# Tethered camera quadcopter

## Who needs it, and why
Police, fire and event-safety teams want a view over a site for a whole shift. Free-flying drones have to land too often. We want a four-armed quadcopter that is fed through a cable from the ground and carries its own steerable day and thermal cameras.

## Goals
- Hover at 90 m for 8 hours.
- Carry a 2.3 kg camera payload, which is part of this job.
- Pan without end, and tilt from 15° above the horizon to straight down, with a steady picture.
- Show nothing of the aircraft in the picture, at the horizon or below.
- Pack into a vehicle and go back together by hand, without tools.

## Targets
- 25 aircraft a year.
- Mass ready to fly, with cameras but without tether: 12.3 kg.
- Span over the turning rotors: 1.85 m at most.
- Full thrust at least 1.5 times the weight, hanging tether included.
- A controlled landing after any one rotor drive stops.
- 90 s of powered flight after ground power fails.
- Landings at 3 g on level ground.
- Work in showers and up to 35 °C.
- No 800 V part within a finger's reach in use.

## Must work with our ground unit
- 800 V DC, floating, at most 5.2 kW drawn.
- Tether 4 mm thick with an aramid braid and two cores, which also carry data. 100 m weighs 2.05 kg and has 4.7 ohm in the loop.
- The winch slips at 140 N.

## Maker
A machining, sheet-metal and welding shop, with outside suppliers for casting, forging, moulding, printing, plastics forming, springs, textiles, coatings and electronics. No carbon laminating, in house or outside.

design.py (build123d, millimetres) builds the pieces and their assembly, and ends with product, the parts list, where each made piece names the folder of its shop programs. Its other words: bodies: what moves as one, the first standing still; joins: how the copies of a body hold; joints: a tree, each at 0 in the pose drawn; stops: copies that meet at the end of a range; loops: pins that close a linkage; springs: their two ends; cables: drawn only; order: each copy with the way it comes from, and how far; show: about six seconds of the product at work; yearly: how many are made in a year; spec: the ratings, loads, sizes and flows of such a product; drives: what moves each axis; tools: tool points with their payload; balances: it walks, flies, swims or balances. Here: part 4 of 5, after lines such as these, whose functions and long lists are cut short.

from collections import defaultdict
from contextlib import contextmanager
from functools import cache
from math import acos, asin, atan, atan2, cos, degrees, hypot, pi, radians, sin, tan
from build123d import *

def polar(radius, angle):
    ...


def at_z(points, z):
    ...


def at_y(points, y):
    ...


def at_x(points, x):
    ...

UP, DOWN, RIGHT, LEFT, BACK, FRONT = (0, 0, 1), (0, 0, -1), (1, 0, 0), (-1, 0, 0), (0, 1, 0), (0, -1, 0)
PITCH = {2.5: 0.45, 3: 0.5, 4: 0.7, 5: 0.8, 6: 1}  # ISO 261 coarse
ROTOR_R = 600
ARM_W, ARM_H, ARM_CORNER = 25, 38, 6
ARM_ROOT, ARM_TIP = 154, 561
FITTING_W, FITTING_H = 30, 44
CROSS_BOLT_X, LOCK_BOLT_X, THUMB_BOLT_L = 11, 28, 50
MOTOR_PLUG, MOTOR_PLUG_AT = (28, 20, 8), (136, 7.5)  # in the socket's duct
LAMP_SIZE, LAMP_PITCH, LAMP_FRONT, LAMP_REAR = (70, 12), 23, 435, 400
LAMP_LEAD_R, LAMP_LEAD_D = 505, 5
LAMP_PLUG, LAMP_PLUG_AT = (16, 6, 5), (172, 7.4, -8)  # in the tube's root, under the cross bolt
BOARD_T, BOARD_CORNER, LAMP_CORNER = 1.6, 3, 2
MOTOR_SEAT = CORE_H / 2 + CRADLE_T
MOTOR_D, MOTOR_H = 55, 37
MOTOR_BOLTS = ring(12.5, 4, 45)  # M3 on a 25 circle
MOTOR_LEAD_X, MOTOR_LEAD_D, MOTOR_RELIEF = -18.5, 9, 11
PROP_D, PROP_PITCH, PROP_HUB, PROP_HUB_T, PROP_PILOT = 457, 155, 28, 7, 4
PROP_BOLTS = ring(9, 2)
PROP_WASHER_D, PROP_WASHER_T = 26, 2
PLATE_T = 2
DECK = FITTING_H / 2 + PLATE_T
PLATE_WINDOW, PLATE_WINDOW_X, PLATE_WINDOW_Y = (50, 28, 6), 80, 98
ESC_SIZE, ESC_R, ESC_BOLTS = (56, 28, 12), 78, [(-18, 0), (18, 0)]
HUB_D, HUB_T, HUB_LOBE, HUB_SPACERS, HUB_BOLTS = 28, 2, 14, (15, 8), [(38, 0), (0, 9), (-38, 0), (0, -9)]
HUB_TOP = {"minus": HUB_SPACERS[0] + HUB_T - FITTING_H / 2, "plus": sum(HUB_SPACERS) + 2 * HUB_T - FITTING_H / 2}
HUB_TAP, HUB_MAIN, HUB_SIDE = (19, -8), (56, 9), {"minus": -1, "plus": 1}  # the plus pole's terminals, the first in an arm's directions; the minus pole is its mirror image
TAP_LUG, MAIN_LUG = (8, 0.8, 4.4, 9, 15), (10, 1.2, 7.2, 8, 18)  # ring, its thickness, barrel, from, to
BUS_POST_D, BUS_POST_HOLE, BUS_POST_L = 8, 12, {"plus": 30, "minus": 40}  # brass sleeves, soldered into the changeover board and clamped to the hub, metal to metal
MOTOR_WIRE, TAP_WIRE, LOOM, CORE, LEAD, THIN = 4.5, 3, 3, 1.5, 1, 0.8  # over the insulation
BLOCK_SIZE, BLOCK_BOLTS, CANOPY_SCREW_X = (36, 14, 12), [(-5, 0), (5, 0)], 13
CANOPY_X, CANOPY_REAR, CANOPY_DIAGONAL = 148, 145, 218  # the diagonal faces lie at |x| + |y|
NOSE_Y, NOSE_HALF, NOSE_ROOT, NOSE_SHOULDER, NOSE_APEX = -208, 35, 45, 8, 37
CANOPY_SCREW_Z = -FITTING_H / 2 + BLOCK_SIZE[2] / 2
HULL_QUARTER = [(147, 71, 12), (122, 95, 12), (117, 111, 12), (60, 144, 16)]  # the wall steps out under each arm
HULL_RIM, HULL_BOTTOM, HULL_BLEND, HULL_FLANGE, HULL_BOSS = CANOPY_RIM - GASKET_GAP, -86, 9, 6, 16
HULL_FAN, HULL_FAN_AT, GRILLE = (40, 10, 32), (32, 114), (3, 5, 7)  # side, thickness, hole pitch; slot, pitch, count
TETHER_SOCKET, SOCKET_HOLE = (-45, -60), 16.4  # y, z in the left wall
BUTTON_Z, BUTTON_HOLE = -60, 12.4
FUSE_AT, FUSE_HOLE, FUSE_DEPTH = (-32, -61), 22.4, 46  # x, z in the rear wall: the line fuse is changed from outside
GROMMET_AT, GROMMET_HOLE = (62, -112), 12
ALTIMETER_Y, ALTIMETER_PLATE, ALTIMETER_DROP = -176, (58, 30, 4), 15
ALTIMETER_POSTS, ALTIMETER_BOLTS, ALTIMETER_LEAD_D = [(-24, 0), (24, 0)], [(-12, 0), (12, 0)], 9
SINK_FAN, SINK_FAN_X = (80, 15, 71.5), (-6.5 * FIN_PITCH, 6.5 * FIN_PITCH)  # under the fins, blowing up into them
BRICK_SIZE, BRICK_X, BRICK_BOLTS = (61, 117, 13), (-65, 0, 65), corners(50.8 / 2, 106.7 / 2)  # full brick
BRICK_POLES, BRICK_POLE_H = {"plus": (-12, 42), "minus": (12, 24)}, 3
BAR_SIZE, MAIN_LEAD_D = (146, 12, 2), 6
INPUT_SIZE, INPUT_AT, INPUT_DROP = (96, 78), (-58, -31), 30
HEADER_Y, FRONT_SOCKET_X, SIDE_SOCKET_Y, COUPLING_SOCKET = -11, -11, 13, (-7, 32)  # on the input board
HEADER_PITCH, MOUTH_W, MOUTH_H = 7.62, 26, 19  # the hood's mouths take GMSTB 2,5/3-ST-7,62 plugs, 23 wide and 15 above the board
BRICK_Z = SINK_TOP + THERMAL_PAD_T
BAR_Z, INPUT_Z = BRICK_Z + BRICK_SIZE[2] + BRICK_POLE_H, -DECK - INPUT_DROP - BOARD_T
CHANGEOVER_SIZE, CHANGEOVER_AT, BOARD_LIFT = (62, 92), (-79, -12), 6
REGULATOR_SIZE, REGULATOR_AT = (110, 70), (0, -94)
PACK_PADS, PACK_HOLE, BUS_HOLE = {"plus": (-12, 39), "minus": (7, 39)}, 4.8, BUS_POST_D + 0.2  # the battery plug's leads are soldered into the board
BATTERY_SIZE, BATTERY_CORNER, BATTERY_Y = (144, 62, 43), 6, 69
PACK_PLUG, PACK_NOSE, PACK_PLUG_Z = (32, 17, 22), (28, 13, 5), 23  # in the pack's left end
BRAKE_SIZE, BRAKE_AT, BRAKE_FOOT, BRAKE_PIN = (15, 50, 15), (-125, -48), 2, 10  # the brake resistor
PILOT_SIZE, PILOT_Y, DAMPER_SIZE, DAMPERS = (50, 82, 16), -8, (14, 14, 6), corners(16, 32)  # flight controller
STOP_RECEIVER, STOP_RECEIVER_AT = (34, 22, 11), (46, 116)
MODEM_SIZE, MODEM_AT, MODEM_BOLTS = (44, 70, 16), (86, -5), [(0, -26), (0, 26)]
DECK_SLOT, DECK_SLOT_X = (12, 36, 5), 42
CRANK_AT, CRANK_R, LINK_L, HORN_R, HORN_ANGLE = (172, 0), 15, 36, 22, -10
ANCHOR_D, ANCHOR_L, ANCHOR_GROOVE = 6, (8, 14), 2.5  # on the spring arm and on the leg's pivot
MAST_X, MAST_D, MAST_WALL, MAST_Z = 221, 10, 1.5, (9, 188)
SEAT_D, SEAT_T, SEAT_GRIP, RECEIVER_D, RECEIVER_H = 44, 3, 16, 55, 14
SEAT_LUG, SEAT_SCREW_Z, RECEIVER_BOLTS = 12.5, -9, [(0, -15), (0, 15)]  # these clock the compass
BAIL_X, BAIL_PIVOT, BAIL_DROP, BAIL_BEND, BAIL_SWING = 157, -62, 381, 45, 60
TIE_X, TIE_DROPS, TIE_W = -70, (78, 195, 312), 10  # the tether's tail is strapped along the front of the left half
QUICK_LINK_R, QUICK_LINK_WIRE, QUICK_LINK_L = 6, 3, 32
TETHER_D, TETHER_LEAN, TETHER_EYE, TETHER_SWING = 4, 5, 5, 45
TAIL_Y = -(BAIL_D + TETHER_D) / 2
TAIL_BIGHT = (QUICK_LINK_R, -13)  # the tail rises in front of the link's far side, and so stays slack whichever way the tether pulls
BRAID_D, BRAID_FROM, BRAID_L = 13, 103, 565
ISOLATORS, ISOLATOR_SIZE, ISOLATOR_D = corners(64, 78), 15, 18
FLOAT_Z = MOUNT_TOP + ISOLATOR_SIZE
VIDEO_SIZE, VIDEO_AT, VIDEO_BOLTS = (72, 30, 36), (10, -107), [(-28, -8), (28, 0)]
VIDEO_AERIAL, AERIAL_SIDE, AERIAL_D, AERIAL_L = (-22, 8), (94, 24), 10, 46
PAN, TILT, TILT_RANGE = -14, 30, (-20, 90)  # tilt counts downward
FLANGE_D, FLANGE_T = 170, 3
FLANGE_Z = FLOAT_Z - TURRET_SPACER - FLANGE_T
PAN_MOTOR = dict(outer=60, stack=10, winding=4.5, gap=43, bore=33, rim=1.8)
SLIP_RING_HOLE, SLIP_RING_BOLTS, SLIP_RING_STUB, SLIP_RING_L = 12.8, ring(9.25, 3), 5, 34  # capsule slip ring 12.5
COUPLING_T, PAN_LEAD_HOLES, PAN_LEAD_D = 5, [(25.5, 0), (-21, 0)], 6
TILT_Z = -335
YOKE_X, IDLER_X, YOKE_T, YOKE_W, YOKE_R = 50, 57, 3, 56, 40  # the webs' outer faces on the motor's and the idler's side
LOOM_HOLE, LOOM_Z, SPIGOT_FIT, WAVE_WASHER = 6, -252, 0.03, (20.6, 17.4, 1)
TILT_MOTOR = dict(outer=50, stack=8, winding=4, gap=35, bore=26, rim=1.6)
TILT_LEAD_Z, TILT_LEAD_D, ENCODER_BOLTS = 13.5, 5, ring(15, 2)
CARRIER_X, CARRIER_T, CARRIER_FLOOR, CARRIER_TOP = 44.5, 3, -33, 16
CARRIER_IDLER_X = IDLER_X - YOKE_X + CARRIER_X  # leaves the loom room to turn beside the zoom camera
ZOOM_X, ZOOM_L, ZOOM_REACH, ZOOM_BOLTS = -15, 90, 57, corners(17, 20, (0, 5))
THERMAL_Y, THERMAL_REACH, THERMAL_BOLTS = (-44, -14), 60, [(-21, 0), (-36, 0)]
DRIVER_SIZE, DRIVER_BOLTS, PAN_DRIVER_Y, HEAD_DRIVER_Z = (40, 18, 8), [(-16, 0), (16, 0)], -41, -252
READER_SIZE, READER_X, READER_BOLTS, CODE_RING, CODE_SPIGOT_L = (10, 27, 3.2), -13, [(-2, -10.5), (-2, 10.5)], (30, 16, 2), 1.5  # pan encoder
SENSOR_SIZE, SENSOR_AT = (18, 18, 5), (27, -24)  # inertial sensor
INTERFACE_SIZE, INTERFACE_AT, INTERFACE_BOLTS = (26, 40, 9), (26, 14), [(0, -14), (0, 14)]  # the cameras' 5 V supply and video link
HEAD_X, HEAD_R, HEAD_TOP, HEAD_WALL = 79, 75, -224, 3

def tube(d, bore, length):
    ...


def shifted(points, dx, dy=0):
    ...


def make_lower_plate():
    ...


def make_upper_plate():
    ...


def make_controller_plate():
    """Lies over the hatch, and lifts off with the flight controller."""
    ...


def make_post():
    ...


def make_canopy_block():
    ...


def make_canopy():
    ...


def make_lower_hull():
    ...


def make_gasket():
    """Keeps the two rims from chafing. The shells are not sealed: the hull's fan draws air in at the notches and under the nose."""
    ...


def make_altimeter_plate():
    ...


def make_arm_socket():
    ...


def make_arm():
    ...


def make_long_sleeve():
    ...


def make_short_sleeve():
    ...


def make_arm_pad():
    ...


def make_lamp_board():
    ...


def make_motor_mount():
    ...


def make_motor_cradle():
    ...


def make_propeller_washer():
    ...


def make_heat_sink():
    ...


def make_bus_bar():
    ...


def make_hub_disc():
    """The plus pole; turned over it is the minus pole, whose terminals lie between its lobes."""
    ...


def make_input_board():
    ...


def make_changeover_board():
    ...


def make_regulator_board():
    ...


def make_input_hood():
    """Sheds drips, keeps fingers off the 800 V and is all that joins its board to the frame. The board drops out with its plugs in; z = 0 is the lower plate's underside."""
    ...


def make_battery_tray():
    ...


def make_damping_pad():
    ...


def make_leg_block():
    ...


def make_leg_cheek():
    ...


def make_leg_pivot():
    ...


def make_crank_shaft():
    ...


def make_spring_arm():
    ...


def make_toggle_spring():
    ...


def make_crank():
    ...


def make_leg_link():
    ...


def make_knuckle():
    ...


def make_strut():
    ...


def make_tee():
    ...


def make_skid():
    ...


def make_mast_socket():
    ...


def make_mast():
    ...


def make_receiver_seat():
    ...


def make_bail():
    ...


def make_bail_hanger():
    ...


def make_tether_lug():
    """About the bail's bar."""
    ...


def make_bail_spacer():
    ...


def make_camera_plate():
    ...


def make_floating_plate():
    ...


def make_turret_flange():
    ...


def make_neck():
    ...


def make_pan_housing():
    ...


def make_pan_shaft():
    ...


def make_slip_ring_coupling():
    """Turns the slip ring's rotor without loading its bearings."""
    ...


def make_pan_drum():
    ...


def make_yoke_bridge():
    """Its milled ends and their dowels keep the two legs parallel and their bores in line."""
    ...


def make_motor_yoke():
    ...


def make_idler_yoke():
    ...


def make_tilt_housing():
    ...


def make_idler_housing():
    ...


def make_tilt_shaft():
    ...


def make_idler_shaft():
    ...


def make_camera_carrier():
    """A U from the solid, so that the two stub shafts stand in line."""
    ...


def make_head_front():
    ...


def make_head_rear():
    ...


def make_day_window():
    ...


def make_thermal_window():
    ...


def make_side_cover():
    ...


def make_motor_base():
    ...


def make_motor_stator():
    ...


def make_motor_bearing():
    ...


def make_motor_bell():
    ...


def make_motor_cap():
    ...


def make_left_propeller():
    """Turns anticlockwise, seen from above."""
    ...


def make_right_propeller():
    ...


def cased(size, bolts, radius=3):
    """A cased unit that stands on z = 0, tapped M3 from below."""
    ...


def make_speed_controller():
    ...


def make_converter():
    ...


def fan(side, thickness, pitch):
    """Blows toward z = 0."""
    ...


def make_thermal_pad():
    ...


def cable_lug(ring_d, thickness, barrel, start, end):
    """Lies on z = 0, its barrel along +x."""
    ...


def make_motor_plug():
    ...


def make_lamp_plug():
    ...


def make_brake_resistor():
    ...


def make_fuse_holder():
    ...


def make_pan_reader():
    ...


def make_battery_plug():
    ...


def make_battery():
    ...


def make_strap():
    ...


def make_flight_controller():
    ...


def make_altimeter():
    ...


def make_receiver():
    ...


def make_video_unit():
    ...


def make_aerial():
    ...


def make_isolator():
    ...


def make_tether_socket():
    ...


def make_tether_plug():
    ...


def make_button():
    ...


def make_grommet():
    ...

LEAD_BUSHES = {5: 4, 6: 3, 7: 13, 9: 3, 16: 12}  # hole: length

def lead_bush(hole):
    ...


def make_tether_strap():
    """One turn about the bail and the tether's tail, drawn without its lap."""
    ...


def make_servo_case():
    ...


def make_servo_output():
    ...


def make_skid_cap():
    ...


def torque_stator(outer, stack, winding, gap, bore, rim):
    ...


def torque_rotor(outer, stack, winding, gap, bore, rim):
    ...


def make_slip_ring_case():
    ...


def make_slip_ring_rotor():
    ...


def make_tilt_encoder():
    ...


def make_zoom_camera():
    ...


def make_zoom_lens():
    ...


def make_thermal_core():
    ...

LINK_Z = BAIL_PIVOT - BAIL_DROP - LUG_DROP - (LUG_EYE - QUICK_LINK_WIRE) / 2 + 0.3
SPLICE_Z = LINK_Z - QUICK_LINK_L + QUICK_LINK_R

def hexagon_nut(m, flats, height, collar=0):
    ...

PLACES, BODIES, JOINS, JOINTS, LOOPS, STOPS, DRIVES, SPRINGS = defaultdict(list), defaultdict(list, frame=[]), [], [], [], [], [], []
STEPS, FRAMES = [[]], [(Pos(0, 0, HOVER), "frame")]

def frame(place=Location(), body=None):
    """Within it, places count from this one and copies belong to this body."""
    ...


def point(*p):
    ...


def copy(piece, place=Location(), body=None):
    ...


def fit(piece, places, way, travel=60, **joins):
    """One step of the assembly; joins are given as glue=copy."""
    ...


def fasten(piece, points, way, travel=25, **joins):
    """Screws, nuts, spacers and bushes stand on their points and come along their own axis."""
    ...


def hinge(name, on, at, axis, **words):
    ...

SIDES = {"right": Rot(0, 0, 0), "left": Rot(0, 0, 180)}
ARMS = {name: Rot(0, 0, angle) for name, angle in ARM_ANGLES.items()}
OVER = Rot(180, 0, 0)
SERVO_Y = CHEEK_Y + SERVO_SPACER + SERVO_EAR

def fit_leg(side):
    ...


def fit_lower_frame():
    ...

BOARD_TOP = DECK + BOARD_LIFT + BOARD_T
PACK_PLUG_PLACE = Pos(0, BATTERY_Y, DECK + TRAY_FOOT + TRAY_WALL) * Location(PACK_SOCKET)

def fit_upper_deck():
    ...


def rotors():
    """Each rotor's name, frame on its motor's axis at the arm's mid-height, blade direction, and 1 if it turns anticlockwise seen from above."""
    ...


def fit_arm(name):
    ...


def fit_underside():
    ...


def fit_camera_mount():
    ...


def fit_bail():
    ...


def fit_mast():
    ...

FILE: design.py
def fit_canopy():
    screws = [(x, CANOPY_SCREW_Z) for x in (-CANOPY_SCREW_X, CANOPY_SCREW_X)]
    fit("Canopy", Location(), UP, 130)
    fasten("Shell screw", at_y(screws, NOSE_Y), FRONT)
    fasten("Shell screw", at_y(screws, CANOPY_REAR), BACK)


def fit_propellers():
    for arm, rotor, place, blades, spin in rotors():
        with frame(ARMS[arm] * place * Pos(0, 0, MOTOR_SEAT + MOTOR_H) * Rot(0, 0, blades), rotor):
            upright = Pos(0, 0, PROP_HUB_T) * OVER if "lower" in rotor else Location()
            fit("Left propeller" if spin > 0 else "Right propeller", upright, UP, 30)
            fit("Propeller washer", Pos(0, 0, PROP_HUB_T), UP, 20)
            fasten("Cap screw M3x14", at_z(PROP_BOLTS, PROP_HUB_T + PROP_WASHER_T), UP)


def fit_tether():
    fasten("Tether plug", [(-HULL_QUARTER[0][0] - 4, *TETHER_SOCKET)], LEFT)
    with frame(body="bail"):
        link = copy("Quick link", Pos(0, 0, LINK_Z))
        with frame(Pos(0, 0, SPLICE_Z) * Rot(0, -TETHER_LEAN, 0), "tether"):
            tether, sleeve = copy("Tether"), copy("Tether sleeve", Pos(0, 0, -BRAID_FROM))
            hinge("tether", "bail", (0, 0, -QUICK_LINK_R), RIGHT, range=[-TETHER_SWING, TETHER_SWING], slack=True)
        STEPS[-1].append({"put": [link], "in_place": "opened"})
        STEPS[-1].extend({"put": [threaded], "along": guide} for threaded, guide in ((tether, link), (sleeve, tether)))
        JOINS.append([link, "Tether lug-1", "linked"])  # the link also swings in this eye
        JOINS.append([sleeve, tether, "press"])  # the braid grips by drawing tight
        for at, along in [((TIE_X, 0, BAIL_PIVOT - BAIL_DROP), RIGHT)] + [((-BAIL_X, 0, BAIL_PIVOT - drop), UP) for drop in TIE_DROPS]:
            STEPS[-1].append({"put": [tie := copy("Tether strap", Location(Plane(at, FRONT, along)))], "in_place": "tied"})
            JOINS.append([tie, "Bail-1", "tie"])


fit_lower_frame()
fit_upper_deck()
for name, turn in ARMS.items():
    with frame(turn):
        fit_arm(name)
fit_underside()
fit_camera_mount()
fit_bail()
for name, turn in SIDES.items():
    with frame(turn):
        fit_leg(name)
fit_mast()
fit_canopy()
fit_propellers()
fit_tether()


# ---- Cables, each by the corners of its way
CABLES = []
BLACK, PLUS, SIGNAL = ["black rubber"], ["red rubber"], ["grey rubber"]
SUPPLY, LINE, SENSOR, PHASES = PLUS + BLACK, SIGNAL + BLACK, PLUS + BLACK + SIGNAL, 3 * BLACK
OUTLET_Y, OUTLET_PITCH, OUTLET_H = -30, 9, 6  # the regulator board's front row of 12 V sockets
OUTLETS = ["rear left", "front left", "front right", "rear right", "cameras", "hull fan", "sink fans", "video", "modem"]
REAR_Y, REAR_SOCKETS = 29, {"supply": -37, "pilot": -21, "left servo": 0, "right servo": 21, "gimbal": 37}  # its rear row
FEED_SOCKET, SENSE_SOCKET, BRAKE_SOCKET = (22, -14), (24, -27), (8, -40.5)  # on the changeover board
PILOT_X, PILOT_Z, TERMINAL_Z = PILOT_SIZE[0] / 2, DECK + PLATE_T + DAMPER_SIZE[2] + PILOT_SIZE[2] / 2, INPUT_Z + BOARD_T + 5


def cable(d, cores, *way, bodies=None):
    """Cores side by side, in straight runs joined by bends of a little over three diameters; bodies: the body that holds the way from a corner on."""
    spots = [Vector(point(*p)) for p in way]
    runs = [(b - a).normalized() for a, b in zip(spots, spots[1:])]
    body, across = (bodies or {}).get(0, FRAMES[-1][1]), runs[0].cross(runs[1]).normalized() if runs[1:] else Plane((0, 0, 0), z_dir=runs[0]).x_dir
    through = [(body, spots[0], runs[0], across)]
    for k, (spot, before, after) in enumerate(zip(spots[1:], runs, runs[1:]), 1):
        body, angle = (bodies or {}).get(k, body), before.get_angle(after)
        lead = (2.6 + len(cores) / 2) * d * tan(radians(angle) / 2)
        through.append((body, spot - before * lead, before, across))
        across = across.rotate(Axis((0, 0, 0), before.cross(after)), angle) if angle > 0.01 else across
        through.append((body, spot + after * lead, after, across))
    through.append(((bodies or {}).get(len(runs), body), spots[-1], runs[-1], across))
    for k, finish in enumerate(cores):
        aside = (k - (len(cores) - 1) / 2) * d
        CABLES.append({"d": d, "finish": finish, "through": [[name, *([round(v, 3) for v in vector] for vector in (spot + across * aside, run))] for name, spot, run, across in through]})


def seen_from(place, *points):
    return [tuple((place * Pos(*p)).position) for p in points]


def outlet(load, z):
    """From a 12 V socket, over the upper plate's front edge, to a height between the plates."""
    x, y = (OUTLETS.index(load) - len(OUTLETS) // 2) * OUTLET_PITCH, REGULATOR_AT[1] + OUTLET_Y
    return [(x, y, BOARD_TOP + OUTLET_H), (x, y, BOARD_TOP + 17), (x, y - 24, BOARD_TOP + 17), (x, y - 24, z), (x, y, z)]


def rear_socket(load, z):
    """From a socket of the regulator board's rear row up to a height."""
    x, y = REAR_SOCKETS[load], REGULATOR_AT[1] + REAR_Y
    return [(x, y, BOARD_TOP + 2 * OUTLET_H), (x, y, z)]


def lug_end(place, lug, beyond=0):
    return seen_from(place, (lug[4] + beyond, 0, lug[2] / 2 + 0.1))[0]


def wire_arm(name):
    inner, outer, level = ESC_R - ESC_SIZE[0] / 2, ESC_R + ESC_SIZE[0] / 2, FITTING_H / 2 - ESC_SIZE[2] / 2
    sx, sy = (1 if name.endswith("right") else -1), (1 if name.startswith("rear") else -1)
    lead, (plug_r, plug_z), loop = ROTOR_R + MOTOR_LEAD_X, MOTOR_PLUG_AT, sx * sy * 42
    with frame(ARMS[name]):
        for s in (1, -1):  # the loop between the controllers lets the plug come 85 out of the socket with the arm
            slack = [(outer - 8, loop / 3, s * level), (outer - 8, loop, s * level), (inner + 14, loop, s * 8), (inner + 14, 0, s * 4), (outer, 0, s * 4)]
            cable(MOTOR_WIRE, BLACK, *slack, (outer + 10, 0, s * plug_z), (plug_r - MOTOR_PLUG[0] / 2, 0, s * plug_z))
            cable(MOTOR_WIRE, BLACK, (plug_r + MOTOR_PLUG[0] / 2, s * 7.4, s * 8), (ARM_ROOT + 50, s * 7.4, s * 8), (ARM_TIP - 40, 0, s * 2.4), (lead, 0, s * 2.4), (lead, 0, s * (MOTOR_SEAT + 4)))
            for (pole, side), finish in zip(HUB_SIDE.items(), (BLACK, PLUS)):
                x, y, z = lug_end(Pos(HUB_TAP[0], side * HUB_TAP[1], HUB_TOP[pole] + TAP_LUG[1]) * Rot(90 - 90 * s, 0, 0), TAP_LUG)
                cable(TAP_WIRE, finish, (x - 2, y, z), (x + 5, y, z), (inner - 5, y, s * (level - 3)), (inner + 2, y, s * (level - 3)))
    for z, y in ((level, 14), (-level, 15)):
        flank = seen_from(ARMS[name], (inner + 4, -sx * sy * (ESC_SIZE[1] / 2 + 7), z), (inner + 4, -sx * sy * ESC_SIZE[1] / 2, z))
        cable(THIN, LINE, (sx * PILOT_X, sy * y, PILOT_Z), (sx * (DECK_SLOT_X - 2), sy * y, PILOT_Z), (sx * (DECK_SLOT_X - 2), sy * y, z), *flank)
    lamp = (LAMP_FRONT if sy < 0 else LAMP_REAR) + LAMP_SIZE[0] / 2 - 3
    along = [(sx * 104, -40, 0), (sx * 104, 40, 0)] * (sy > 0)
    skin = -ARM_H / 2 - BOARD_T - LEAD
    (r, y, z), half, loop = LAMP_PLUG_AT, LAMP_PLUG[0] / 2, -sx * 34
    slack = [(outer - 2, loop, 0), (inner + 6, loop, 0), (inner + 6, y, 0)]  # the lamp's plug also comes 85 out with the arm, and then 50 out of the tube
    cable(LEAD, 2 * BLACK, *outlet(name, 0), *along, *seen_from(ARMS[name], *slack, (ARM_ROOT - 2, y, 0), (ARM_ROOT + 6, y, z), (r - half, y, z)))
    with frame(ARMS[name]):
        slack = [(r + 28, y, z), (r + 42, y, 0), (r + 78, y, 0), (r + 78, y, z), (r + 50, y, z), (r + 50, y, z - 7.5), (r + 108, y / 2, z - 7)]
        cable(LEAD, 2 * BLACK, (r + half, y, z), *slack, (LAMP_LEAD_R - 20, 0, -10), (LAMP_LEAD_R, 0, -10), (LAMP_LEAD_R, 0, skin - 3), (lamp, 0, skin))


def wire_supply():
    wall, board_x, board_y = -HULL_QUARTER[0][0], INPUT_AT[0], INPUT_AT[1] + HEADER_Y
    left, right = board_x - INPUT_SIZE[0] / 2, board_x + INPUT_SIZE[0] / 2
    (y, z), bar = TETHER_SOCKET, BAIL_PIVOT - BAIL_DROP
    splice = seen_from(Pos(0, 0, SPLICE_Z) * Rot(0, -TETHER_LEAN, 0), (-3, 0, -34))[0]
    corner = [(BAIL_BEND - BAIL_X + dx, TAIL_Y, bar + BAIL_BEND + dz) for dx, dz in (polar(BAIL_BEND, -90 - 22.5 * k) for k in range(5))]
    slack = [(-BAIL_X, TAIL_Y, BAIL_PIVOT - TIE_DROPS[0] + 16), (wall - 28, y + 5, z - 56), (wall - 68, y, z - 50), (wall - 68, y, z), (wall - 44, y, z)]
    bight = [(*TAIL_BIGHT, bar - 45), (*TAIL_BIGHT, bar), (TIE_X + 20, TAIL_Y, bar)]
    cable(TETHER_D, ["#b9bcc0 plastic"], splice, *bight, *corner, *slack, bodies={0: "tether", 1: "bail", 11: "frame"})
    fuse_x, fuse_z = FUSE_AT
    fuse_end = HULL_QUARTER[-1][1] - FUSE_DEPTH
    inboard = wall + 31  # the unfused leads pass clear of the hanger and of the tips of its stop screws
    outward, back = ({s: way(s) for s in (1, -1)} for way in (
        lambda s: [(wall + 12, y + 2 * s, z), (inboard - 1.3 * s, y + 2 * s, z), (inboard - 1.3 * s, -12, -77 - 1.3 * s), (inboard - 1.3 * s, 36, -77 - 1.3 * s), (wall + 18, 62, -77 - 1.3 * s)],
        lambda s: [(wall + 36, 62, -62 - 1.3 * s), (wall + 26, -12, -50 - 1.3 * s), (wall + 26, board_y + HEADER_PITCH * s, TERMINAL_Z), (left + 6, board_y + HEADER_PITCH * s, TERMINAL_Z)],
    ))  # long enough to be plugged with the hull lowered
    cable(2.5, BLACK, *outward[-1], *back[-1])
    cable(2.5, PLUS, *outward[1], (-98, 66, -74), (-76, fuse_end + 4, fuse_z - 8), (fuse_x - 9, fuse_end + 4, fuse_z))
    cable(2.5, PLUS, (fuse_x - 9, fuse_end + 24, fuse_z), (-72, fuse_end + 18, fuse_z), (-96, 70, fuse_z), *back[1])
    top, front, x = BAR_Z + 6, INPUT_AT[1] - INPUT_SIZE[1] / 2, board_x + FRONT_SOCKET_X
    cable(2, SUPPLY, (x, front + 6, TERMINAL_Z), (x, front - 18, TERMINAL_Z), (x, front - 18, BAR_Z + 0.5), (x, -50.5, BAR_Z + 0.5))
    cable(2, SUPPLY, (right - 6, INPUT_AT[1] - SIDE_SOCKET_Y, TERMINAL_Z), (BRICK_X[1] + 6, INPUT_AT[1] - SIDE_SOCKET_Y, TERMINAL_Z), (BRICK_X[1] + 6, -48, top))
    cable(2, SUPPLY, (right - 6, INPUT_AT[1] + SIDE_SOCKET_Y, TERMINAL_Z), (BRICK_X[2] - 40, INPUT_AT[1] + SIDE_SOCKET_Y, TERMINAL_Z), (BRICK_X[2], -46, TERMINAL_Z), (BRICK_X[2], -46, top))
    ways = {"minus": [(46, 24, BAR_Z + 5.7), (94, -9, -52)], "plus": [(26, 42, BAR_Z + 5.7), (46, 42, -50), (94, 9, -46)]}
    for (pole, side), finish in zip(HUB_SIDE.items(), (BLACK, PLUS)):
        hub = lug_end(Pos(HUB_MAIN[0], side * HUB_MAIN[1], HUB_TOP[pole]), MAIN_LUG, -1)
        cable(MAIN_LEAD_D, finish, lug_end(Pos(*BRICK_POLES[pole], BAR_Z + BAR_SIZE[2]), MAIN_LUG, -1), *ways[pole], (94, *hub[1:]), hub)
    for pole, finish, out in (("minus", BLACK, 8), ("plus", PLUS, 17)):
        start, (x, y) = seen_from(PACK_PLUG_PLACE, (PACK_PLUG[0] / 2, 0, out))[0], shifted([PACK_PADS[pole]], *CHANGEOVER_AT)[0]
        cable(MAIN_LEAD_D, finish, start, (x, y, start[2]), (x, y, BOARD_TOP))
    (x, y), pin = shifted([BRAKE_SOCKET], *CHANGEOVER_AT)[0], DECK + BRAKE_SIZE[2] / 2
    for finish, s in ((PLUS, 1), (BLACK, -1)):
        end = BRAKE_AT[1] - s * (BRAKE_SIZE[1] / 2 + BRAKE_PIN - 3)
        cable(2.5, finish, (x + 2.5 * s, y, BOARD_TOP + 2 * OUTLET_H), (x + 2.5 * s, y, 55 + 2 * s), (BRAKE_AT[0] + 20, end, 44), (BRAKE_AT[0], end, pin + 1))
    x, y = shifted([FEED_SOCKET], *CHANGEOVER_AT)[0]
    cable(2.5, SUPPLY, (x, y, BOARD_TOP + 2 * OUTLET_H), (x, y, 62), *rear_socket("supply", 62)[::-1])


def wire_stop():
    """Two loops, each through a pole of the button and a contact of the stop receiver: one enables the battery, the other the converters."""
    (x, y), z, rear = STOP_RECEIVER_AT, DECK + STOP_RECEIVER[2] / 2, HULL_QUARTER[-1][1] - 16
    side = x - STOP_RECEIVER[0] / 2
    for dy in (-3, 3):
        cable(LEAD, LINE, (side, y + dy, z), (14 + dy, y + dy, z), (14 + dy, PLATE_WINDOW_Y + 4, -40), (42, 58 + dy, -46), (40, 100 + dy, BUTTON_Z), (dy, 100 + dy, BUTTON_Z), (dy, rear, BUTTON_Z))
    cable(THIN, LINE, (x, y - STOP_RECEIVER[1] / 2, z), (x, BATTERY_Y + 35, z), (x - 16, BATTERY_Y + 35, 52), (x - 16, BATTERY_Y + BATTERY_SIZE[1] / 2, 52))
    for k, brick in enumerate(BRICK_X):
        cable(THIN, LINE, (side, y + 8, z + k), (-4 - 3 * k, y + 8, z + k), (-4 - 3 * k, PLATE_WINDOW_Y, -44), (brick, 54, -52), (brick, 54, BRICK_Z + BRICK_SIZE[2]))


def wire_avionics():
    slot, window, (modem_x, modem_y), modem_z = DECK_SLOT_X + 3, PLATE_WINDOW_X, MODEM_AT, DECK + MODEM_SIZE[2] / 2
    flank, hole = modem_x - MODEM_SIZE[0] / 2, Vector(*GROMMET_AT, HULL_BOTTOM)
    top = PILOT_Z + PILOT_SIZE[2] / 2
    cable(CORE, SUPPLY, *rear_socket("pilot", 58), (REAR_SOCKETS["pilot"], -40, 58), (REAR_SOCKETS["pilot"], -40, top))
    x, y = shifted([SENSE_SOCKET], *CHANGEOVER_AT)[0]
    cable(THIN, SENSOR + LINE, (x, y, BOARD_TOP + OUTLET_H), (x, y, 56), (-15, -34, 56), (-15, -34, top))
    for side, turn in SIDES.items():
        end = CRANK_AT[0] - 10.1
        deck = [(104, 3, 56), (134, 3, 27), (end - 8, 3, 26.5), (end - 8, SERVO_Y + 20, 22), (end - 8, SERVO_Y + 20, 0), (end, SERVO_Y + 20, 0)]
        cable(CORE, SUPPLY, *rear_socket(f"{side} servo", 66), *seen_from(turn, (70, 6, 66), *[(x, y + 3, z) for x, y, z in deck[:3]], *[(x, y, z - 3) for x, y, z in deck[3:]]))
        with frame(turn):
            cable(LEAD, LINE, (15, 3, top), (15, 3, 56), *deck)
            if side == "left":
                cable(LEAD, SENSOR, (15, -3, top), (15, -3, 56), (104, -3, 56), (134, -3, 27), (188, 0, 26), (194, 0, 0), (MAST_X, 0, 0), (MAST_X, 0, MAST_Z[1] + SEAT_T))
    cable(LEAD, SENSOR, (PILOT_X, -11, PILOT_Z), (slot, -11, PILOT_Z), (slot, -11, 9), (30, -30, 0), (14, -70, 0), (4, ALTIMETER_Y + 24, -4), (0, ALTIMETER_Y, -4), (0, ALTIMETER_Y, -DECK - ALTIMETER_DROP - ALTIMETER_PLATE[2]))
    cable(LEAD, LINE, (PILOT_X, -28, PILOT_Z - 2), (PILOT_X + 12, -28, PILOT_Z - 2), (flank - 12, -28, modem_z), (flank, -28, modem_z))
    x, y = STOP_RECEIVER_AT
    cable(THIN, SUPPLY, (15, 20, top), (15, 20, 56), (84, 30, 50), (84, 96, 32), (x + 30, y, 30), (x + STOP_RECEIVER[0] / 2, y, 30))
    x, y = HULL_FAN_AT
    cable(LEAD, SUPPLY, *outlet("hull fan", -6), (-16, -PLATE_WINDOW_Y, -6), (-16, -PLATE_WINDOW_Y, -30), (14, -70, -30), (14, 10, -30), (80, 60, -40), (80, y, -70), (x + HULL_FAN[0] / 2, y, -78))
    x, y, _ = outlet("modem", 0)[0]
    cable(LEAD, SUPPLY, (x, y, BOARD_TOP + OUTLET_H), (x, y, 56), (modem_x - 10, -66, 50), (modem_x - 10, -54, modem_z), (modem_x - 10, modem_y - MODEM_SIZE[1] / 2, modem_z))
    x, y = shifted([COUPLING_SOCKET], *INPUT_AT)[0]
    cable(LEAD, LINE, (x, y, INPUT_Z + BOARD_T + OUTLET_H), (x, y, -43), (x, 24, -43), (-20, PLATE_WINDOW_Y - 8, -34), (-20, PLATE_WINDOW_Y - 8, 0), (14, 52, 0), (slot, 28, 0), (slot, 11, 12), (slot, 11, modem_z), (flank, 11, modem_z))
    cable(2, BLACK, (30, VIDEO_AT[1] + VIDEO_SIZE[1] / 2, -113), (30, -64, -113), (AERIAL_SIDE[0], -52, -113), (*AERIAL_SIDE, -110), (*AERIAL_SIDE, FLOAT_Z + 8))
    video_x, drive = VIDEO_AT[0] + VIDEO_SIZE[0] / 2, FLANGE_Z + FLANGE_T + 5
    downward = {  # from each source, over the front window of the lower plate, and on from the grommet
        "video": (outlet("video", -3), lambda x, y: [(x, y, -114), (video_x, y, -114)]),
        "data": ([(flank, -3, modem_z + 2), (slot, -3, modem_z + 2), (slot, -3, 11), (32, -28, 3), (18, -60, 3)], lambda x, y: [(x, y, -122), (video_x, y, -122)]),
        "cameras": (outlet("cameras", 6), lambda x, y: [(x, y, -132), (42, -76, -137), (34, -14, -138), (4, 3, -138), (0, 3, drive - 1)]),
        "gimbal": ([*rear_socket("gimbal", 54), (22.5, -150, 54), (22.5, -150, 9), (14, -120, 9)], lambda x, y: [(x, y, -128), (45, -76, -134), (34, PAN_DRIVER_Y, -140), (DRIVER_SIZE[0] / 2, PAN_DRIVER_Y, drive)]),
        "sink fans": (outlet("sink fans", 3), lambda x, y: [(x, y, -103), (SINK_FAN_X[1], -56, -103), (SINK_FAN_X[1], -SINK_FAN[0] / 2, -103)]),
    }
    for k, (start, end) in enumerate(downward.values()):
        through, x = hole + Vector(*polar(2.4, 72 * k)), 8 + 3 * k
        cable(1.2, 2 * BLACK, *start, (x, -PLATE_WINDOW_Y - 6, 0), (x, -PLATE_WINDOW_Y - 6, -44), (through.X, through.Y, -56), *end(through.X, through.Y))
    cable(1.2, 2 * BLACK, (SINK_FAN_X[1] - 4, -SINK_FAN[0] / 2, -103), (SINK_FAN_X[1] - 4, -50, -103), (SINK_FAN_X[0], -50, -103), (SINK_FAN_X[0], -SINK_FAN[0] / 2, -103))


def wire_turret():
    top, half = FLANGE_T, DRIVER_SIZE[0] / 2
    motor, reader = (x for x, _ in PAN_LEAD_HOLES)
    with frame(Pos(0, 0, FLANGE_Z)):
        cable(LEAD, PHASES, (half - 6, PAN_DRIVER_Y + 9, top + 5), (motor, -14, top + 7), (motor, 0, top + 7), (motor, 0, -5.5))
        cable(THIN, SENSOR, (6 - half, PAN_DRIVER_Y + 9, top + 5), (reader, -14, top + 6), (reader, 0, top + 6), (reader, 0, -2), (reader + 5, 0, -2))
        cable(LEAD, SENSOR, (-4, PAN_DRIVER_Y + 5, top + DRIVER_SIZE[2]), (-4, PAN_DRIVER_Y + 5, top + 16), (-2, 0, top + 16), (-2, 0, top + 4))
        cable(LEAD, LINE, (4, VIDEO_AT[1] + VIDEO_SIZE[1] / 2, top + 12), (2, 0, top + 12), (2, 0, top + 4))
    spinner, face, outside = FLANGE_Z + FLANGE_T - SLIP_RING_L, YOKE_X - YOKE_T - DRIVER_SIZE[2], YOKE_X + TILT_LEAD_Z
    with frame(Rot(0, 0, PAN), "pan"):
        cable(LEAD, SENSOR, (1.4, 0, spinner), (1.4, 0, HEAD_DRIVER_Z), (face, 0, HEAD_DRIVER_Z))
        cable(LEAD, PHASES, (face + 4, half, HEAD_DRIVER_Z), (face + 4, 38, HEAD_DRIVER_Z - 4), (outside, 38, HEAD_DRIVER_Z - 14), (outside, 0, TILT_Z + 44), (outside, 0, TILT_Z + TILT_MOTOR["outer"] / 2 - 2))
        cable(THIN, SENSOR, (face + 4, -half, HEAD_DRIVER_Z), (face + 4, -37, HEAD_DRIVER_Z - 4), (outside, -37, HEAD_DRIVER_Z - 14), (HEAD_X - 7, 0, TILT_Z + 36), (HEAD_X - 2.5, 0, TILT_Z + 24), (HEAD_X - 2.5, 0, TILT_Z + 7))
        aside = (ZOOM_X - 25 + CARRIER_T - CARRIER_IDLER_X) / 2 + 2  # between the zoom camera and the carrier's wall
        within = seen_from(Pos(0, 0, TILT_Z) * Rot(TILT, 0, 0), (aside, 0, 0), (aside, ZOOM_L / 2 + 5, -12), (INTERFACE_AT[0], ZOOM_L / 2 + 8, -25), (INTERFACE_AT[0], INTERFACE_AT[1] + INTERFACE_SIZE[1] / 2, -25))
        cable(LOOM, SIGNAL, (-0.8, 0, spinner), (-0.8, 0, LOOM_Z), (-70, 0, LOOM_Z), (-74, 12, TILT_Z + 45), (-74, 0, TILT_Z), *within, bodies={5: "tilt"})
        with frame(Pos(0, 0, TILT_Z) * Rot(TILT, 0, 0), "tilt"):
            (x, y), floor = INTERFACE_AT, CARRIER_FLOOR + CARRIER_T
            top = floor + INTERFACE_SIZE[2]
            cable(THIN, SENSOR, (x, -2, top), (x, -2, -4), (x, THERMAL_Y[1], -4))
            cable(THIN, SENSOR, (x - 6, y + 10, top), (x - 6, y + 10, -8), (ZOOM_X + 25, y + 10, -8))
            cable(THIN, SENSOR, (x, y - INTERFACE_SIZE[1] / 2, floor + 3), (x, SENSOR_AT[1] + SENSOR_SIZE[1] / 2, floor + 3))


wire_supply()
for name in ARMS:
    wire_arm(name)
wire_avionics()
wire_stop()
wire_turret()


# ---- Parts list
def made(material, finish, *names, folder=None):
    return {name: {"folder": folder or name.lower().replace(" ", "_"), "material": material, "finish": finish} for name in names}


def thread(male, d, start, end, pitch=None):
    return {"male": male, "d": d, "pitch": pitch or PITCH[d], "from": list(start), "to": list(end)}


def tapped(points, way, m, depth):
    return [thread(False, m, p, Vector(p) + Vector(way) * depth) for p in points]


def stem(m, start, end, pitch=None):
    return [thread(True, m, (0, 0, start), (0, 0, end), pitch)]


def nut_thread(m, length, pitch=None):
    return [thread(False, m, (0, 0, 0), (0, 0, length), pitch)]


def bought(name, material, finish, grams, threads=(), **words):
    return {"bought": name, "material": material, "finish": finish, "grams": grams, **({"threads": threads} if threads else {}), **words}


AL_6061, AL_7075, AL_5052 = "aluminium 6061-T6", "aluminium 7075-T6", "aluminium 5052-H32"
BRIGHT, CARBON, RED, HULL_GREY, TURRET_GREY = "aluminium", "#26272a paint", "#8a1c26 paint", "#8f979d paint", "#c9ced2 paint"
MOTOR = "brushless outrunner motor 55 x 37, stator 49 x 20, 160 rpm/V, 44 to 58 V, 1.0 N m continuous, 1400 W peak"
PAN_DRIVE, TILT_DRIVE = "frameless gimbal motor 60 x 10, bore 33, 0.5 N m, 48 V winding", "frameless gimbal motor 50 x 8, bore 26, 0.25 N m, 48 V winding"
SERVO, SLIP_RING = "digital servo in a standard case, 270 deg, 3.2 N m, 7.4 V", "capsule slip ring 12.5 with flange, 12 ways, 240 V 2 A"
ZOOM = "block zoom camera 20x, 1080p, 12 V 4 W"
PAN_PAIR = "angular contact ball bearing 71804, 20 x 32 x 7, one of a pair matched back to back with light preload"
BUTTON_SCREWS, CAP_SCREWS = {2.5: (5, 6), 3: (6, 8, 10, 16, 20, 30), 4: (8, 10, 12, 20)}, {3: (8, 10, 14, 25, 35), 4: (14, 35, 40, 45)}

PIECES = {
    **made(AL_7075, CARBON, "Lower plate", "Upper plate", "Controller plate", "Leg cheek", "Camera plate", "Floating plate", "Propeller washer", "Strut", "Skid", "Mast"),
    **made(AL_7075, BRIGHT, "Crank", "Crank shaft", "Leg link", "Knuckle", "Leg pivot", "Spring arm", "Bail hanger"),
    **made("spring steel", "zinc steel", "Toggle spring"),
    **made("structural steel S355", "#9b9da0 paint", "Tether lug"),
    **made(AL_6061, CARBON, "Leg block"),
    **made(AL_7075, "#3b3d40 paint", "Arm"),
    **made(AL_6061, BRIGHT, "Arm socket", "Motor mount", "Long sleeve", "Short sleeve", "Post", "Canopy block", "Tee", "Mast socket"),
    **made(AL_6061, BRIGHT, "Pan housing", "Pan shaft", "Tilt housing", "Idler housing", "Tilt shaft", "Idler shaft"),
    **made(AL_6061, "#8a1c26 anodised", "Motor cradle"),
    **made("alloy steel 42CrMo4", "#9b9da0 paint", "Bail"),
    **made(AL_6061, TURRET_GREY, "Pan drum"),
    **made(AL_5052, TURRET_GREY, "Turret flange"),
    **made(AL_5052, "white paint", "Altimeter plate"),
    **made(AL_6061, "black anodised", "Yoke bridge", "Motor yoke", "Idler yoke", "Camera carrier"),
    **made("aluminium 6063-T6", BRIGHT, "Heat sink"),
    **made("copper", "tin", "Bus bar", "Hub disc"),
    **made("acetal (POM)", "black plastic", "Bail spacer"),
    **made("PA12", HULL_GREY, "Canopy", "Lower hull"),
    **made("PA12", TURRET_GREY, "Neck", "Head front", "Head rear", "Side cover"),
    **made("PA12", "black plastic", "Battery tray", "Receiver seat", "Input hood"),

    **made("acrylic", "#3c4a63 plastic", "Day window"),
    "Thermal window": {"folder": "thermal_window", "material": "HDPE", "finish": "#1f2836 plastic", "flexible": True},
    **made("foam", "black foam", "Gasket", "Arm pad", "Damping pad", "Slip ring coupling"),
    **made("FR4", "green", "Input board", "Changeover board", "Regulator board"),
    **made("FR4", "#e8302a plastic", "Red lamp"),
    **made("FR4", "#22d06a plastic", "Green lamp"),
    "Motor base": bought(MOTOR, "aluminium", BRIGHT, 30, tapped(at_z(MOTOR_BOLTS, 0), UP, 3, 7)),
    "Motor stator": bought(MOTOR, "laminated steel and copper", "copper", 168),
    "Motor bearing": bought(MOTOR, "bearing steel", "steel", 3),
    "Motor bell": bought(MOTOR, "steel with neodymium magnets", "black paint", 59),
    "Motor cap": bought(MOTOR, "aluminium on a steel shaft", BRIGHT, 24, tapped(at_z(PROP_BOLTS, MOTOR_H), DOWN, 3, 7)),
    "Left propeller": bought("carbon propeller 18 x 6.1 inch, anticlockwise", "carbon laminate", "black plastic", 35),
    "Right propeller": bought("carbon propeller 18 x 6.1 inch, clockwise", "carbon laminate", "black plastic", 35),
    "Speed controller": bought("brushless speed controller for 14 cells, 40 A, braking limited to 3 A into the bus, cased, with flying leads", "aluminium", "black paint", 45, tapped(at_z(ESC_BOLTS, 0), UP, 3, 6)),
    "Converter": bought("isolated DC converter, full brick, 600 to 850 V in, 54 V 1600 W out, 96% efficient, current sharing and limit, isolated enable input", "potted, aluminium base", "black plastic", 260,
                        tapped(at_z(BRICK_POLES.values(), BRICK_SIZE[2] + BRICK_POLE_H), DOWN, 4, 8)),
    "Thermal pad": bought("thermal pad for a full brick, graphite, 0.2 thick", "graphite", "dark grey", 2),
    "Fan": bought("axial fan 40 x 40 x 10, 12 V 1 W, 11 m3/h", "PBT", "black plastic", 15),
    "Sink fan": bought("axial fan 80 x 80 x 15, 12 V 4 W, 70 m3/h, 70 Pa, IP55", "PBT", "black plastic", 60),
    "Tap lug": bought("crimp ring lug M4 for 2.5 mm2", "copper", "tin", 0.9),
    "Main lug": bought("crimp ring lug M4 for 10 mm2", "copper", "tin", 2.5),
    "Motor plug": bought("keyed three-pole motor plug and socket MR60, 30 A", "PA6", "yellow plastic", 8),
    "Lamp plug": bought("keyed two-pole wire-to-wire plug and socket, 2 mm pitch, 2 A", "PA6", "white plastic", 0.6),
    "Battery plug": bought("keyed two-pole battery plug, right-angled, 8 mm contacts with anti-spark tip, 120 A, 250 A peak", "PA6", "yellow plastic", 22),
    "Brake resistor": bought("wirewound resistor 2.2 ohm 50 W in an aluminium housing, 1200 J for 1 s", "aluminium", "#b8963c paint", 32),
    "Fuse holder": bought("touch-safe panel fuse holder M22 with screw cap and fuse 10 x 38, 10 A 1000 V DC", "PBT", "black plastic", 32, stem(22, 0, -14, 1.5)),
    **{f"Bus post M4x{length}": bought(f"brass round spacer M4 x {length}, plain, outside 8, tinned", "brass", "tin", 0.3 * length) for length in BUS_POST_L.values()},
    "Stop receiver": bought("flight termination receiver 868 MHz, 5 V with its own cell, two latching break contacts", "ABS", "orange plastic", 15),
    "Battery": bought("lithium polymer pack 12S 44.4 V 2.6 Ah 75 C, with protection, balancer, thermistor, keyed socket and a switch with enable input", "lithium cells", "blue plastic", 860),
    "Battery strap": bought("hook and loop strap 20 x 250", "webbing", "black fabric", 4, flexible=True),
    "Flight controller": bought("flight controller with inertial unit and barometer, 14 outputs, three analogue inputs, 5 V", "ABS", "black plastic", 40),
    "Modem": bought("power line Ethernet modem 12 V 3 W, cased", "aluminium", "black paint", 55, tapped(at_z(MODEM_BOLTS, 0), UP, 3, 6)),
    "Altimeter": bought("laser altimeter 120 m, 5 V", "ABS", "black plastic", 35, tapped(at_z(ALTIMETER_BOLTS, 0), DOWN, 3, 6)),
    "Receiver": bought("satellite receiver with compass, 5 V", "ABS", "black plastic", 32, tapped(at_z(RECEIVER_BOLTS, 0), UP, 3, 6)),
    "Video unit": bought("video encoder with standby radio link, 12 V 6 W", "aluminium", "black paint", 95, tapped(at_z(VIDEO_BOLTS, 0), UP, 3, 6) + tapped(at_z([VIDEO_AERIAL], 0), UP, 6, 8)),
    "Aerial": bought("stub aerial 2.4 GHz, stud M6", "TPU", "black plastic", 7, stem(6, 0, -8)),
    "Isolator": bought("silicone gel vibration mount 18 x 17 M4, two studs 10 mm, 3.4 N/mm", "gel between steel plates", "black", 9, stem(4, 0, -10) + stem(4, ISOLATOR_SIZE, ISOLATOR_SIZE + 10)),
    "Tether socket": bought("keyed circular socket M16, 2 poles, 1000 V 13 A", "aluminium", "#5c5a3c paint", 14, stem(16, 0, -12, 1) + stem(18, 3, 14, 1)),
    "Tether plug": bought("keyed circular plug with coupling nut M18, 2 poles, 1000 V 13 A", "aluminium", "#5c5a3c paint", 24, nut_thread(18, 10, 1)),
    "Disarm button": bought("latching panel push button 12 mm, two break contacts, 24 V 2 A", "stainless steel", "red plastic", 8, stem(12, 0, -16, 1)),
    "Panel nut M22": bought("thin panel nut M22x1.5, hexagon 27, 3 thick, nylon", "PA6", "black plastic", 0.9, nut_thread(22, 3, 1.5)),
    "Panel nut M16": bought("thin panel nut M16x1, hexagon 19, 2.5 thick, brass", "brass", "nickel", 2.6, nut_thread(16, 2.5, 1)),
    "Panel nut M12": bought("thin panel nut M12x1, hexagon 14, 2 thick, brass", "brass", "nickel", 1, nut_thread(12, 2, 1)),
    "Servo case": bought(SERVO, "pa6, glass-filled", "black plastic", 63.8),
    "Servo output": bought(SERVO, "brass", "brass", 1.2),
    "Grommet": bought("rubber grommet for a 12 hole, bore 8, panel 2", "rubber", "black rubber", 0.8),
    **{f"Lead bush {hole}": bought(f"cable bush for a {hole} hole, {length} long, nylon", "PA6", "black plastic", round(0.003 * hole * length, 2)) for hole, length in LEAD_BUSHES.items()},
    "Tether strap": bought("back-to-back hook and loop tape 10 x 65", "webbing", "black fabric", 0.5, flexible=True),
    "Skid cap": bought("rubber end cap for 16 mm tube, outside 24", "rubber", "black rubber", 6),
    "Pan stator": bought(PAN_DRIVE, "laminated steel and copper", "copper", 138),
    "Pan rotor": bought(PAN_DRIVE, "steel ring with neodymium magnets", "nickel", 54),
    "Tilt stator": bought(TILT_DRIVE, "laminated steel and copper", "copper", 83),
    "Tilt rotor": bought(TILT_DRIVE, "steel ring with neodymium magnets", "nickel", 33),
    "Slip ring case": bought(SLIP_RING, "ABS", "black plastic", 8),
    "Slip ring rotor": bought(SLIP_RING, "ABS", "black plastic", 3),
    "Pan code ring": bought("magnetic encoder code ring 30 x 16 x 2", "steel and bonded ferrite", "black", 6),
    "Pan reader": bought("absolute magnetic encoder reader, 18 bit, 5 V", "FR4", "green", 1),
    "Tilt encoder": bought("absolute magnetic encoder module, 14 bit, 5 V", "FR4", "green", 3),
    "Gimbal driver": bought("gimbal servo drive 20 to 60 V 3 A, 5 A peak, with 5 V for its sensors, cased", "aluminium", "black paint", 14, tapped(at_z(DRIVER_BOLTS, 0), UP, 3, 6)),
    "Inertial sensor": bought("gimbal inertial sensor, 5 V", "ABS", "black plastic", 3),
    "Zoom camera": bought(ZOOM, "steel and plastics", "black paint", 245, tapped(at_z(ZOOM_BOLTS, CARRIER_FLOOR + CARRIER_T), UP, 3, 6)),
    "Zoom lens": bought(ZOOM, "glass", "#8a5a3c plastic", 10),
    "Thermal core": bought("thermal camera core 640 x 512 with lens, 5 V 1 W", "aluminium", "black paint", 45, tapped(at_x(THERMAL_BOLTS, 0), LEFT, 3, 6)),
    "Camera interface": bought("two-camera video interface, 12 V in, 5 V 1 A out, Ethernet, cased", "aluminium", "black paint", 16, tapped(at_z(INTERFACE_BOLTS, 0), UP, 3, 6)),
    "Corrector lens": bought("cylinder lens +0.04 dioptre, 42 across, coated", "glass", "clear", 10),
    "Wave washer": bought("wave spring washer for bearing 6801, 20.6 x 17.4 x 0.25, 25 N at its working height of 1", "spring steel", "blackened steel", 0.2),
    "Quick link": bought("quick link 3 mm, stainless", "stainless steel", "stainless steel", 7),
    "Tether": bought("aramid tether cable 4 mm, two cores of 0.75 mm2, 1000 V 10 A, with spliced eye", "aramid and copper", "#b9bcc0 plastic", 17),
    "Tether sleeve": bought("braided bend-relief and chafe sleeve 13 x 565", "webbing", "#16181f fabric", 22),
    "Thumb bolt": bought("knurled thumb screw M5 x 50, aluminium, red", "aluminium", RED, 8, stem(5, 0, -THUMB_BOLT_L)),
    "Thumb nut": bought("knurled nut M5, aluminium, red", "aluminium", RED, 5, nut_thread(5, 9)),
    "Link screw": bought("shoulder screw 6 x 10, M5, ISO 7379, 12.9", "alloy steel 12.9", "steel", 6, stem(5, -2.4, -9.5)),
    "Spring pin": bought("slotted spring pin ISO 8752 3 x 16, heavy duty, 6.32 kN", "spring steel", "oiled spring steel", 0.5, flexible=True),
    "Large washer M4": bought("large washer ISO 7093 M4, 12 x 1", "stainless steel", "stainless steel", 0.8),
    "Bail screw": bought("shoulder screw 6 x 25, M5, ISO 7379, 12.9", "alloy steel 12.9", "steel", 9.3, stem(5, -2.4, -9.5)),
    "Stop screw": bought("shoulder screw 6 x 30, M5, ISO 7379, 12.9", "alloy steel 12.9", "steel", 10.4, stem(5, -2.4, -9.5)),
    **{f"{name} anchor": bought(f"grooved spring anchor M4, 6 x {length}, with hexagon socket", "steel", "zinc steel", 0.22 * length, stem(4, 0, -6)) for name, length in zip(("Short", "Long"), ANCHOR_L)},
    "Cone screw M4x6": bought("set screw with cone point ISO 4027 M4 x 6", "steel", "blackened steel", 0.4, stem(4, 0, -4.5)),
    "Spacer M4x3": bought("steel round spacer M4 x 3, plain, outside 6", "steel", "zinc steel", 0.3),
    "Bush 10": bought("flanged plain bush 10 x 12 x 4, flange 18, plastic", "filled pa6 with solid lubricant", "dark grey plastic", 0.4),
    "Bush 8": bought("flanged plain bush 8 x 10 x 10, flange 15, plastic", "filled pa6 with solid lubricant", "dark grey plastic", 0.6),
    "Bush 6": bought("flanged plain bush 6 x 8 x 4, flange 12, plastic", "filled pa6 with solid lubricant", "dark grey plastic", 0.2),
    "Pan nut": bought("thin lock nut M20x1, hexagon 26, 4 thick", "steel", "zinc steel", 8, nut_thread(20, 4, 1)),
    "Nylon screw M3x35": bought("nylon screw M3 x 35", "PA6", "white plastic", 0.3, stem(3, 0, -35)),
    "Nylon nut M3": bought("nylon nut M3", "PA6", "white plastic", 0.05, nut_thread(3, 2.4)),
    "Standoff M3x8": {"bought": "STANDOFF M3x8"},
    "Clinch nut M4": {"bought": "CLINCH M4"},
    "Dowel 3x8": {"bought": "ISO2338 3x8"},
    "Red spacer M3x15": bought("aluminium round spacer M3 x 15, plain, outside 6", "aluminium", RED, 0.8),
    "Spacer M3x10": bought("aluminium round spacer M3 x 10, plain, outside 6", "aluminium", BRIGHT, 0.5),
    "Spacer M4x25": bought("aluminium round spacer M4 x 25, plain, outside 8", "aluminium", BRIGHT, 2.4),
    **{f"Threaded spacer M{m}x{length}": bought(f"aluminium round spacer M{m} x {length}, threaded, outside {2 * m}", "aluminium", BRIGHT, grams, nut_thread(m, length)) for m, length, grams in ((3, 25, 1.5), (4, 20, 2.1))},
    **{f"Nylon spacer M3x{length}": bought(f"round spacer M3 x {length}, bore 3.2, outside 6, nylon", "PA6", "white plastic", 0.023 * length) for length in HUB_SPACERS},
    **{f"Button screw M{m}x{length}": {"bought": f"ISO7380 M{m}x{length}"} for m, lengths in BUTTON_SCREWS.items() for length in lengths},
    **{f"Cap screw M{m}x{length}": {"bought": f"ISO4762 M{m}x{length}"} for m, lengths in CAP_SCREWS.items() for length in lengths},
    "Shell screw": {"bought": "ISO7380 M3x8", "finish": "stainless steel"},
    "Set screw M3x6": {"bought": "ISO4026 M3x6"},
    "Stud M4x20": {"bought": "ROD M4x20"},
    **{f"Lock nut M{m}": {"bought": f"ISO10511 M{m}"} for m in (3, 4)},
    **{f"Bearing 6801 {part}": {"bought": "BEARING 6801"} for part in ("inner", "outer")},
    **{f"Bearing 71804 {part}": bought(PAN_PAIR, "bearing steel", "steel", grams) for part, grams in (("inner", 6), ("outer", 12))},
    "Thin nut M6": {"bought": "ISO4035 M6"},
    "Washer M3": {"bought": "ISO7089 M3"},
    "Tapping screw": {"bought": "TAPPING 2.9x9.5"},
    "Encoder magnet": {"bought": "MAGNET 6x2.5"},
}

TURNS = {rotor: spin * (1 if "upper" in rotor else -1) for _, rotor, _, _, spin in rotors()}


def flying(seconds, clock, **moves):
    spins = {rotor: 720 * clock * turn for rotor, turn in TURNS.items()}
    return {"move": {**spins, **{name.replace("_", " "): value for name, value in moves.items()}}, "seconds": seconds, "steady": True}


def copies(piece, name):
    return [piece.moved(place) for place in PLACES[name]]


if __name__ == "__main__":
    assembly = Compound(children=[
        *copies(make_lower_plate(), "Lower plate"),  # Lower plate
        *copies(make_upper_plate(), "Upper plate"),  # Upper plate
        *copies(make_controller_plate(), "Controller plate"),  # Controller plate
        *copies(make_leg_cheek(), "Leg cheek"),  # Leg cheek
        *copies(make_camera_plate(), "Camera plate"),  # Camera plate
        *copies(make_floating_plate(), "Floating plate"),  # Floating plate
        *copies(make_propeller_washer(), "Propeller washer"),  # Propeller washer
        *copies(make_skid(), "Skid"),  # Skid
        *copies(make_mast(), "Mast"),  # Mast
        *copies(make_crank(), "Crank"),  # Crank
        *copies(make_crank_shaft(), "Crank shaft"),  # Crank shaft
        *copies(make_spring_arm(), "Spring arm"),  # Spring arm
        *copies(make_toggle_spring(), "Toggle spring"),  # Toggle spring
        *copies(make_leg_link(), "Leg link"),  # Leg link
        *copies(make_knuckle(), "Knuckle"),  # Knuckle
        *copies(make_leg_pivot(), "Leg pivot"),  # Leg pivot
        *copies(make_strut(), "Strut"),  # Strut
        *copies(make_leg_block(), "Leg block"),  # Leg block
        *copies(make_arm(), "Arm"),  # Arm
        *copies(make_arm_socket(), "Arm socket"),  # Arm socket
        *copies(make_motor_mount(), "Motor mount"),  # Motor mount
        *copies(make_long_sleeve(), "Long sleeve"),  # Long sleeve
        *copies(make_short_sleeve(), "Short sleeve"),  # Short sleeve
        *copies(make_post(), "Post"),  # Post
        *copies(make_canopy_block(), "Canopy block"),  # Canopy block
        *copies(make_bail_hanger(), "Bail hanger"),  # Bail hanger
        *copies(make_tee(), "Tee"),  # Tee
        *copies(make_mast_socket(), "Mast socket"),  # Mast socket
        *copies(make_pan_housing(), "Pan housing"),  # Pan housing
        *copies(make_pan_shaft(), "Pan shaft"),  # Pan shaft
        *copies(make_tilt_housing(), "Tilt housing"),  # Tilt housing
        *copies(make_idler_housing(), "Idler housing"),  # Idler housing
        *copies(make_tilt_shaft(), "Tilt shaft"),  # Tilt shaft
        *copies(make_idler_shaft(), "Idler shaft"),  # Idler shaft
        *copies(make_motor_cradle(), "Motor cradle"),  # Motor cradle
        *copies(make_bail(), "Bail"),  # Bail
        *copies(make_tether_lug(), "Tether lug"),  # Tether lug
        *copies(make_pan_drum(), "Pan drum"),  # Pan drum
        *copies(make_turret_flange(), "Turret flange"),  # Turret flange
        *copies(make_altimeter_plate(), "Altimeter plate"),  # Altimeter plate
        *copies(make_motor_yoke(), "Motor yoke"),  # Motor yoke
        *copies(make_idler_yoke(), "Idler yoke"),  # Idler yoke
        *copies(make_yoke_bridge(), "Yoke bridge"),  # Yoke bridge
        *copies(make_camera_carrier(), "Camera carrier"),  # Camera carrier
        *copies(make_heat_sink(), "Heat sink"),  # Heat sink
        *copies(make_bus_bar(), "Bus bar"),  # Bus bar
        *copies(make_hub_disc(), "Hub disc"),  # Hub disc
        *copies(make_bail_spacer(), "Bail spacer"),  # Bail spacer
        *copies(make_canopy(), "Canopy"),  # Canopy
        *copies(make_lower_hull(), "Lower hull"),  # Lower hull
        *copies(make_neck(), "Neck"),  # Neck
        *copies(make_head_front(), "Head front"),  # Head front
        *copies(make_head_rear(), "Head rear"),  # Head rear
        *copies(make_side_cover(), "Side cover"),  # Side cover
        *copies(make_battery_tray(), "Battery tray"),  # Battery tray
        *copies(make_receiver_seat(), "Receiver seat"),  # Receiver seat
        *copies(make_day_window(), "Day window"),  # Day window
        *copies(make_thermal_window(), "Thermal window"),  # Thermal window
        *copies(make_gasket(), "Gasket"),  # Gasket
        *copies(make_arm_pad(), "Arm pad"),  # Arm pad
        *copies(make_damping_pad(), "Damping pad"),  # Damping pad
        *copies(make_slip_ring_coupling(), "Slip ring coupling"),  # Slip ring coupling
        *copies(make_input_board(), "Input board"),  # Input board
        *copies(make_changeover_board(), "Changeover board"),  # Changeover board
        *copies(make_regulator_board(), "Regulator board"),  # Regulator board
        *copies(make_input_hood(), "Input hood"),  # Input hood
        *copies(make_lamp_board(), "Red lamp"),  # Red lamp
        *copies(make_lamp_board(), "Green lamp"),  # Green lamp
        *copies(make_motor_base(), "Motor base"),  # Motor base
        *copies(make_motor_stator(), "Motor stator"),  # Motor stator
        *copies(make_motor_bearing(), "Motor bearing"),  # Motor bearing
        *copies(make_motor_bell(), "Motor bell"),  # Motor bell
        *copies(make_motor_cap(), "Motor cap"),  # Motor cap
        *copies(make_left_propeller(), "Left propeller"),  # Left propeller
        *copies(make_right_propeller(), "Right propeller"),  # Right propeller
        *copies(make_speed_controller(), "Speed controller"),  # Speed controller
        *copies(make_converter(), "Converter"),  # Converter
        *copies(make_thermal_pad(), "Thermal pad"),  # Thermal pad
        *copies(fan(*HULL_FAN), "Fan"),  # Fan
        *copies(fan(*SINK_FAN), "Sink fan"),  # Sink fan
        *copies(cable_lug(*TAP_LUG), "Tap lug"),  # Tap lug
        *copies(cable_lug(*MAIN_LUG), "Main lug"),  # Main lug
        *copies(make_motor_plug(), "Motor plug"),  # Motor plug
        *copies(make_lamp_plug(), "Lamp plug"),  # Lamp plug
        *copies(make_battery_plug(), "Battery plug"),  # Battery plug
        *copies(make_brake_resistor(), "Brake resistor"),  # Brake resistor
        *copies(make_fuse_holder(), "Fuse holder"),  # Fuse holder
        *copies(tube(BUS_POST_D, 4.3, BUS_POST_L["plus"]), "Bus post M4x30"),  # Bus post M4x30
        *copies(tube(BUS_POST_D, 4.3, BUS_POST_L["minus"]), "Bus post M4x40"),  # Bus post M4x40
        *copies(cased(STOP_RECEIVER, []), "Stop receiver"),  # Stop receiver
        *copies(make_battery(), "Battery"),  # Battery
        *copies(make_strap(), "Battery strap"),  # Battery strap
        *copies(make_flight_controller(), "Flight controller"),  # Flight controller
        *copies(cased(MODEM_SIZE, MODEM_BOLTS), "Modem"),  # Modem
        *copies(make_altimeter(), "Altimeter"),  # Altimeter
        *copies(make_receiver(), "Receiver"),  # Receiver
        *copies(make_video_unit(), "Video unit"),  # Video unit
        *copies(make_aerial(), "Aerial"),  # Aerial
        *copies(make_isolator(), "Isolator"),  # Isolator
        *copies(make_tether_socket(), "Tether socket"),  # Tether socket
        *copies(make_tether_plug(), "Tether plug"),  # Tether plug
        *copies(make_button(), "Disarm button"),  # Disarm button
        *copies(hexagon_nut(22, 27, 3), "Panel nut M22"),  # Panel nut M22
        *copies(hexagon_nut(16, 19, 2.5), "Panel nut M16"),  # Panel nut M16
        *copies(hexagon_nut(12, 14, 2), "Panel nut M12"),  # Panel nut M12
        *copies(make_servo_case(), "Servo case"),  # Servo case
        *copies(make_servo_output(), "Servo output"),  # Servo output
        *copies(make_grommet(), "Grommet"),  # Grommet
        *copies(lead_bush(5), "Lead bush 5"),  # Lead bush 5
        *copies(lead_bush(6), "Lead bush 6"),  # Lead bush 6
        *copies(lead_bush(7), "Lead bush 7"),  # Lead bush 7
        *copies(lead_bush(9), "Lead bush 9"),  # Lead bush 9
        *copies(lead_bush(16), "Lead bush 16"),  # Lead bush 16
        *copies(make_tether_strap(), "Tether strap"),  # Tether strap
        *copies(make_skid_cap(), "Skid cap"),  # Skid cap
        *copies(torque_stator(**PAN_MOTOR), "Pan stator"),  # Pan stator
        *copies(torque_rotor(**PAN_MOTOR), "Pan rotor"),  # Pan rotor
        *copies(torque_stator(**TILT_MOTOR), "Tilt stator"),  # Tilt stator
        *copies(torque_rotor(**TILT_MOTOR), "Tilt rotor"),  # Tilt rotor
        *copies(make_slip_ring_case(), "Slip ring case"),  # Slip ring case
        *copies(make_slip_ring_rotor(), "Slip ring rotor"),  # Slip ring rotor
        *copies(tube(*CODE_RING), "Pan code ring"),  # Pan code ring
        *copies(make_pan_reader(), "Pan reader"),  # Pan reader
        *copies(make_tilt_encoder(), "Tilt encoder"),  # Tilt encoder
        *copies(cased(DRIVER_SIZE, DRIVER_BOLTS), "Gimbal driver"),  # Gimbal driver
        *copies(cased(SENSOR_SIZE, []), "Inertial sensor"),  # Inertial sensor
        *copies(make_zoom_camera(), "Zoom camera"),  # Zoom camera
        *copies(make_zoom_lens(), "Zoom lens"),  # Zoom lens
        *copies(make_thermal_core(), "Thermal core"),  # Thermal core
        *copies(cased(INTERFACE_SIZE, INTERFACE_BOLTS), "Camera interface"),  # Camera interface
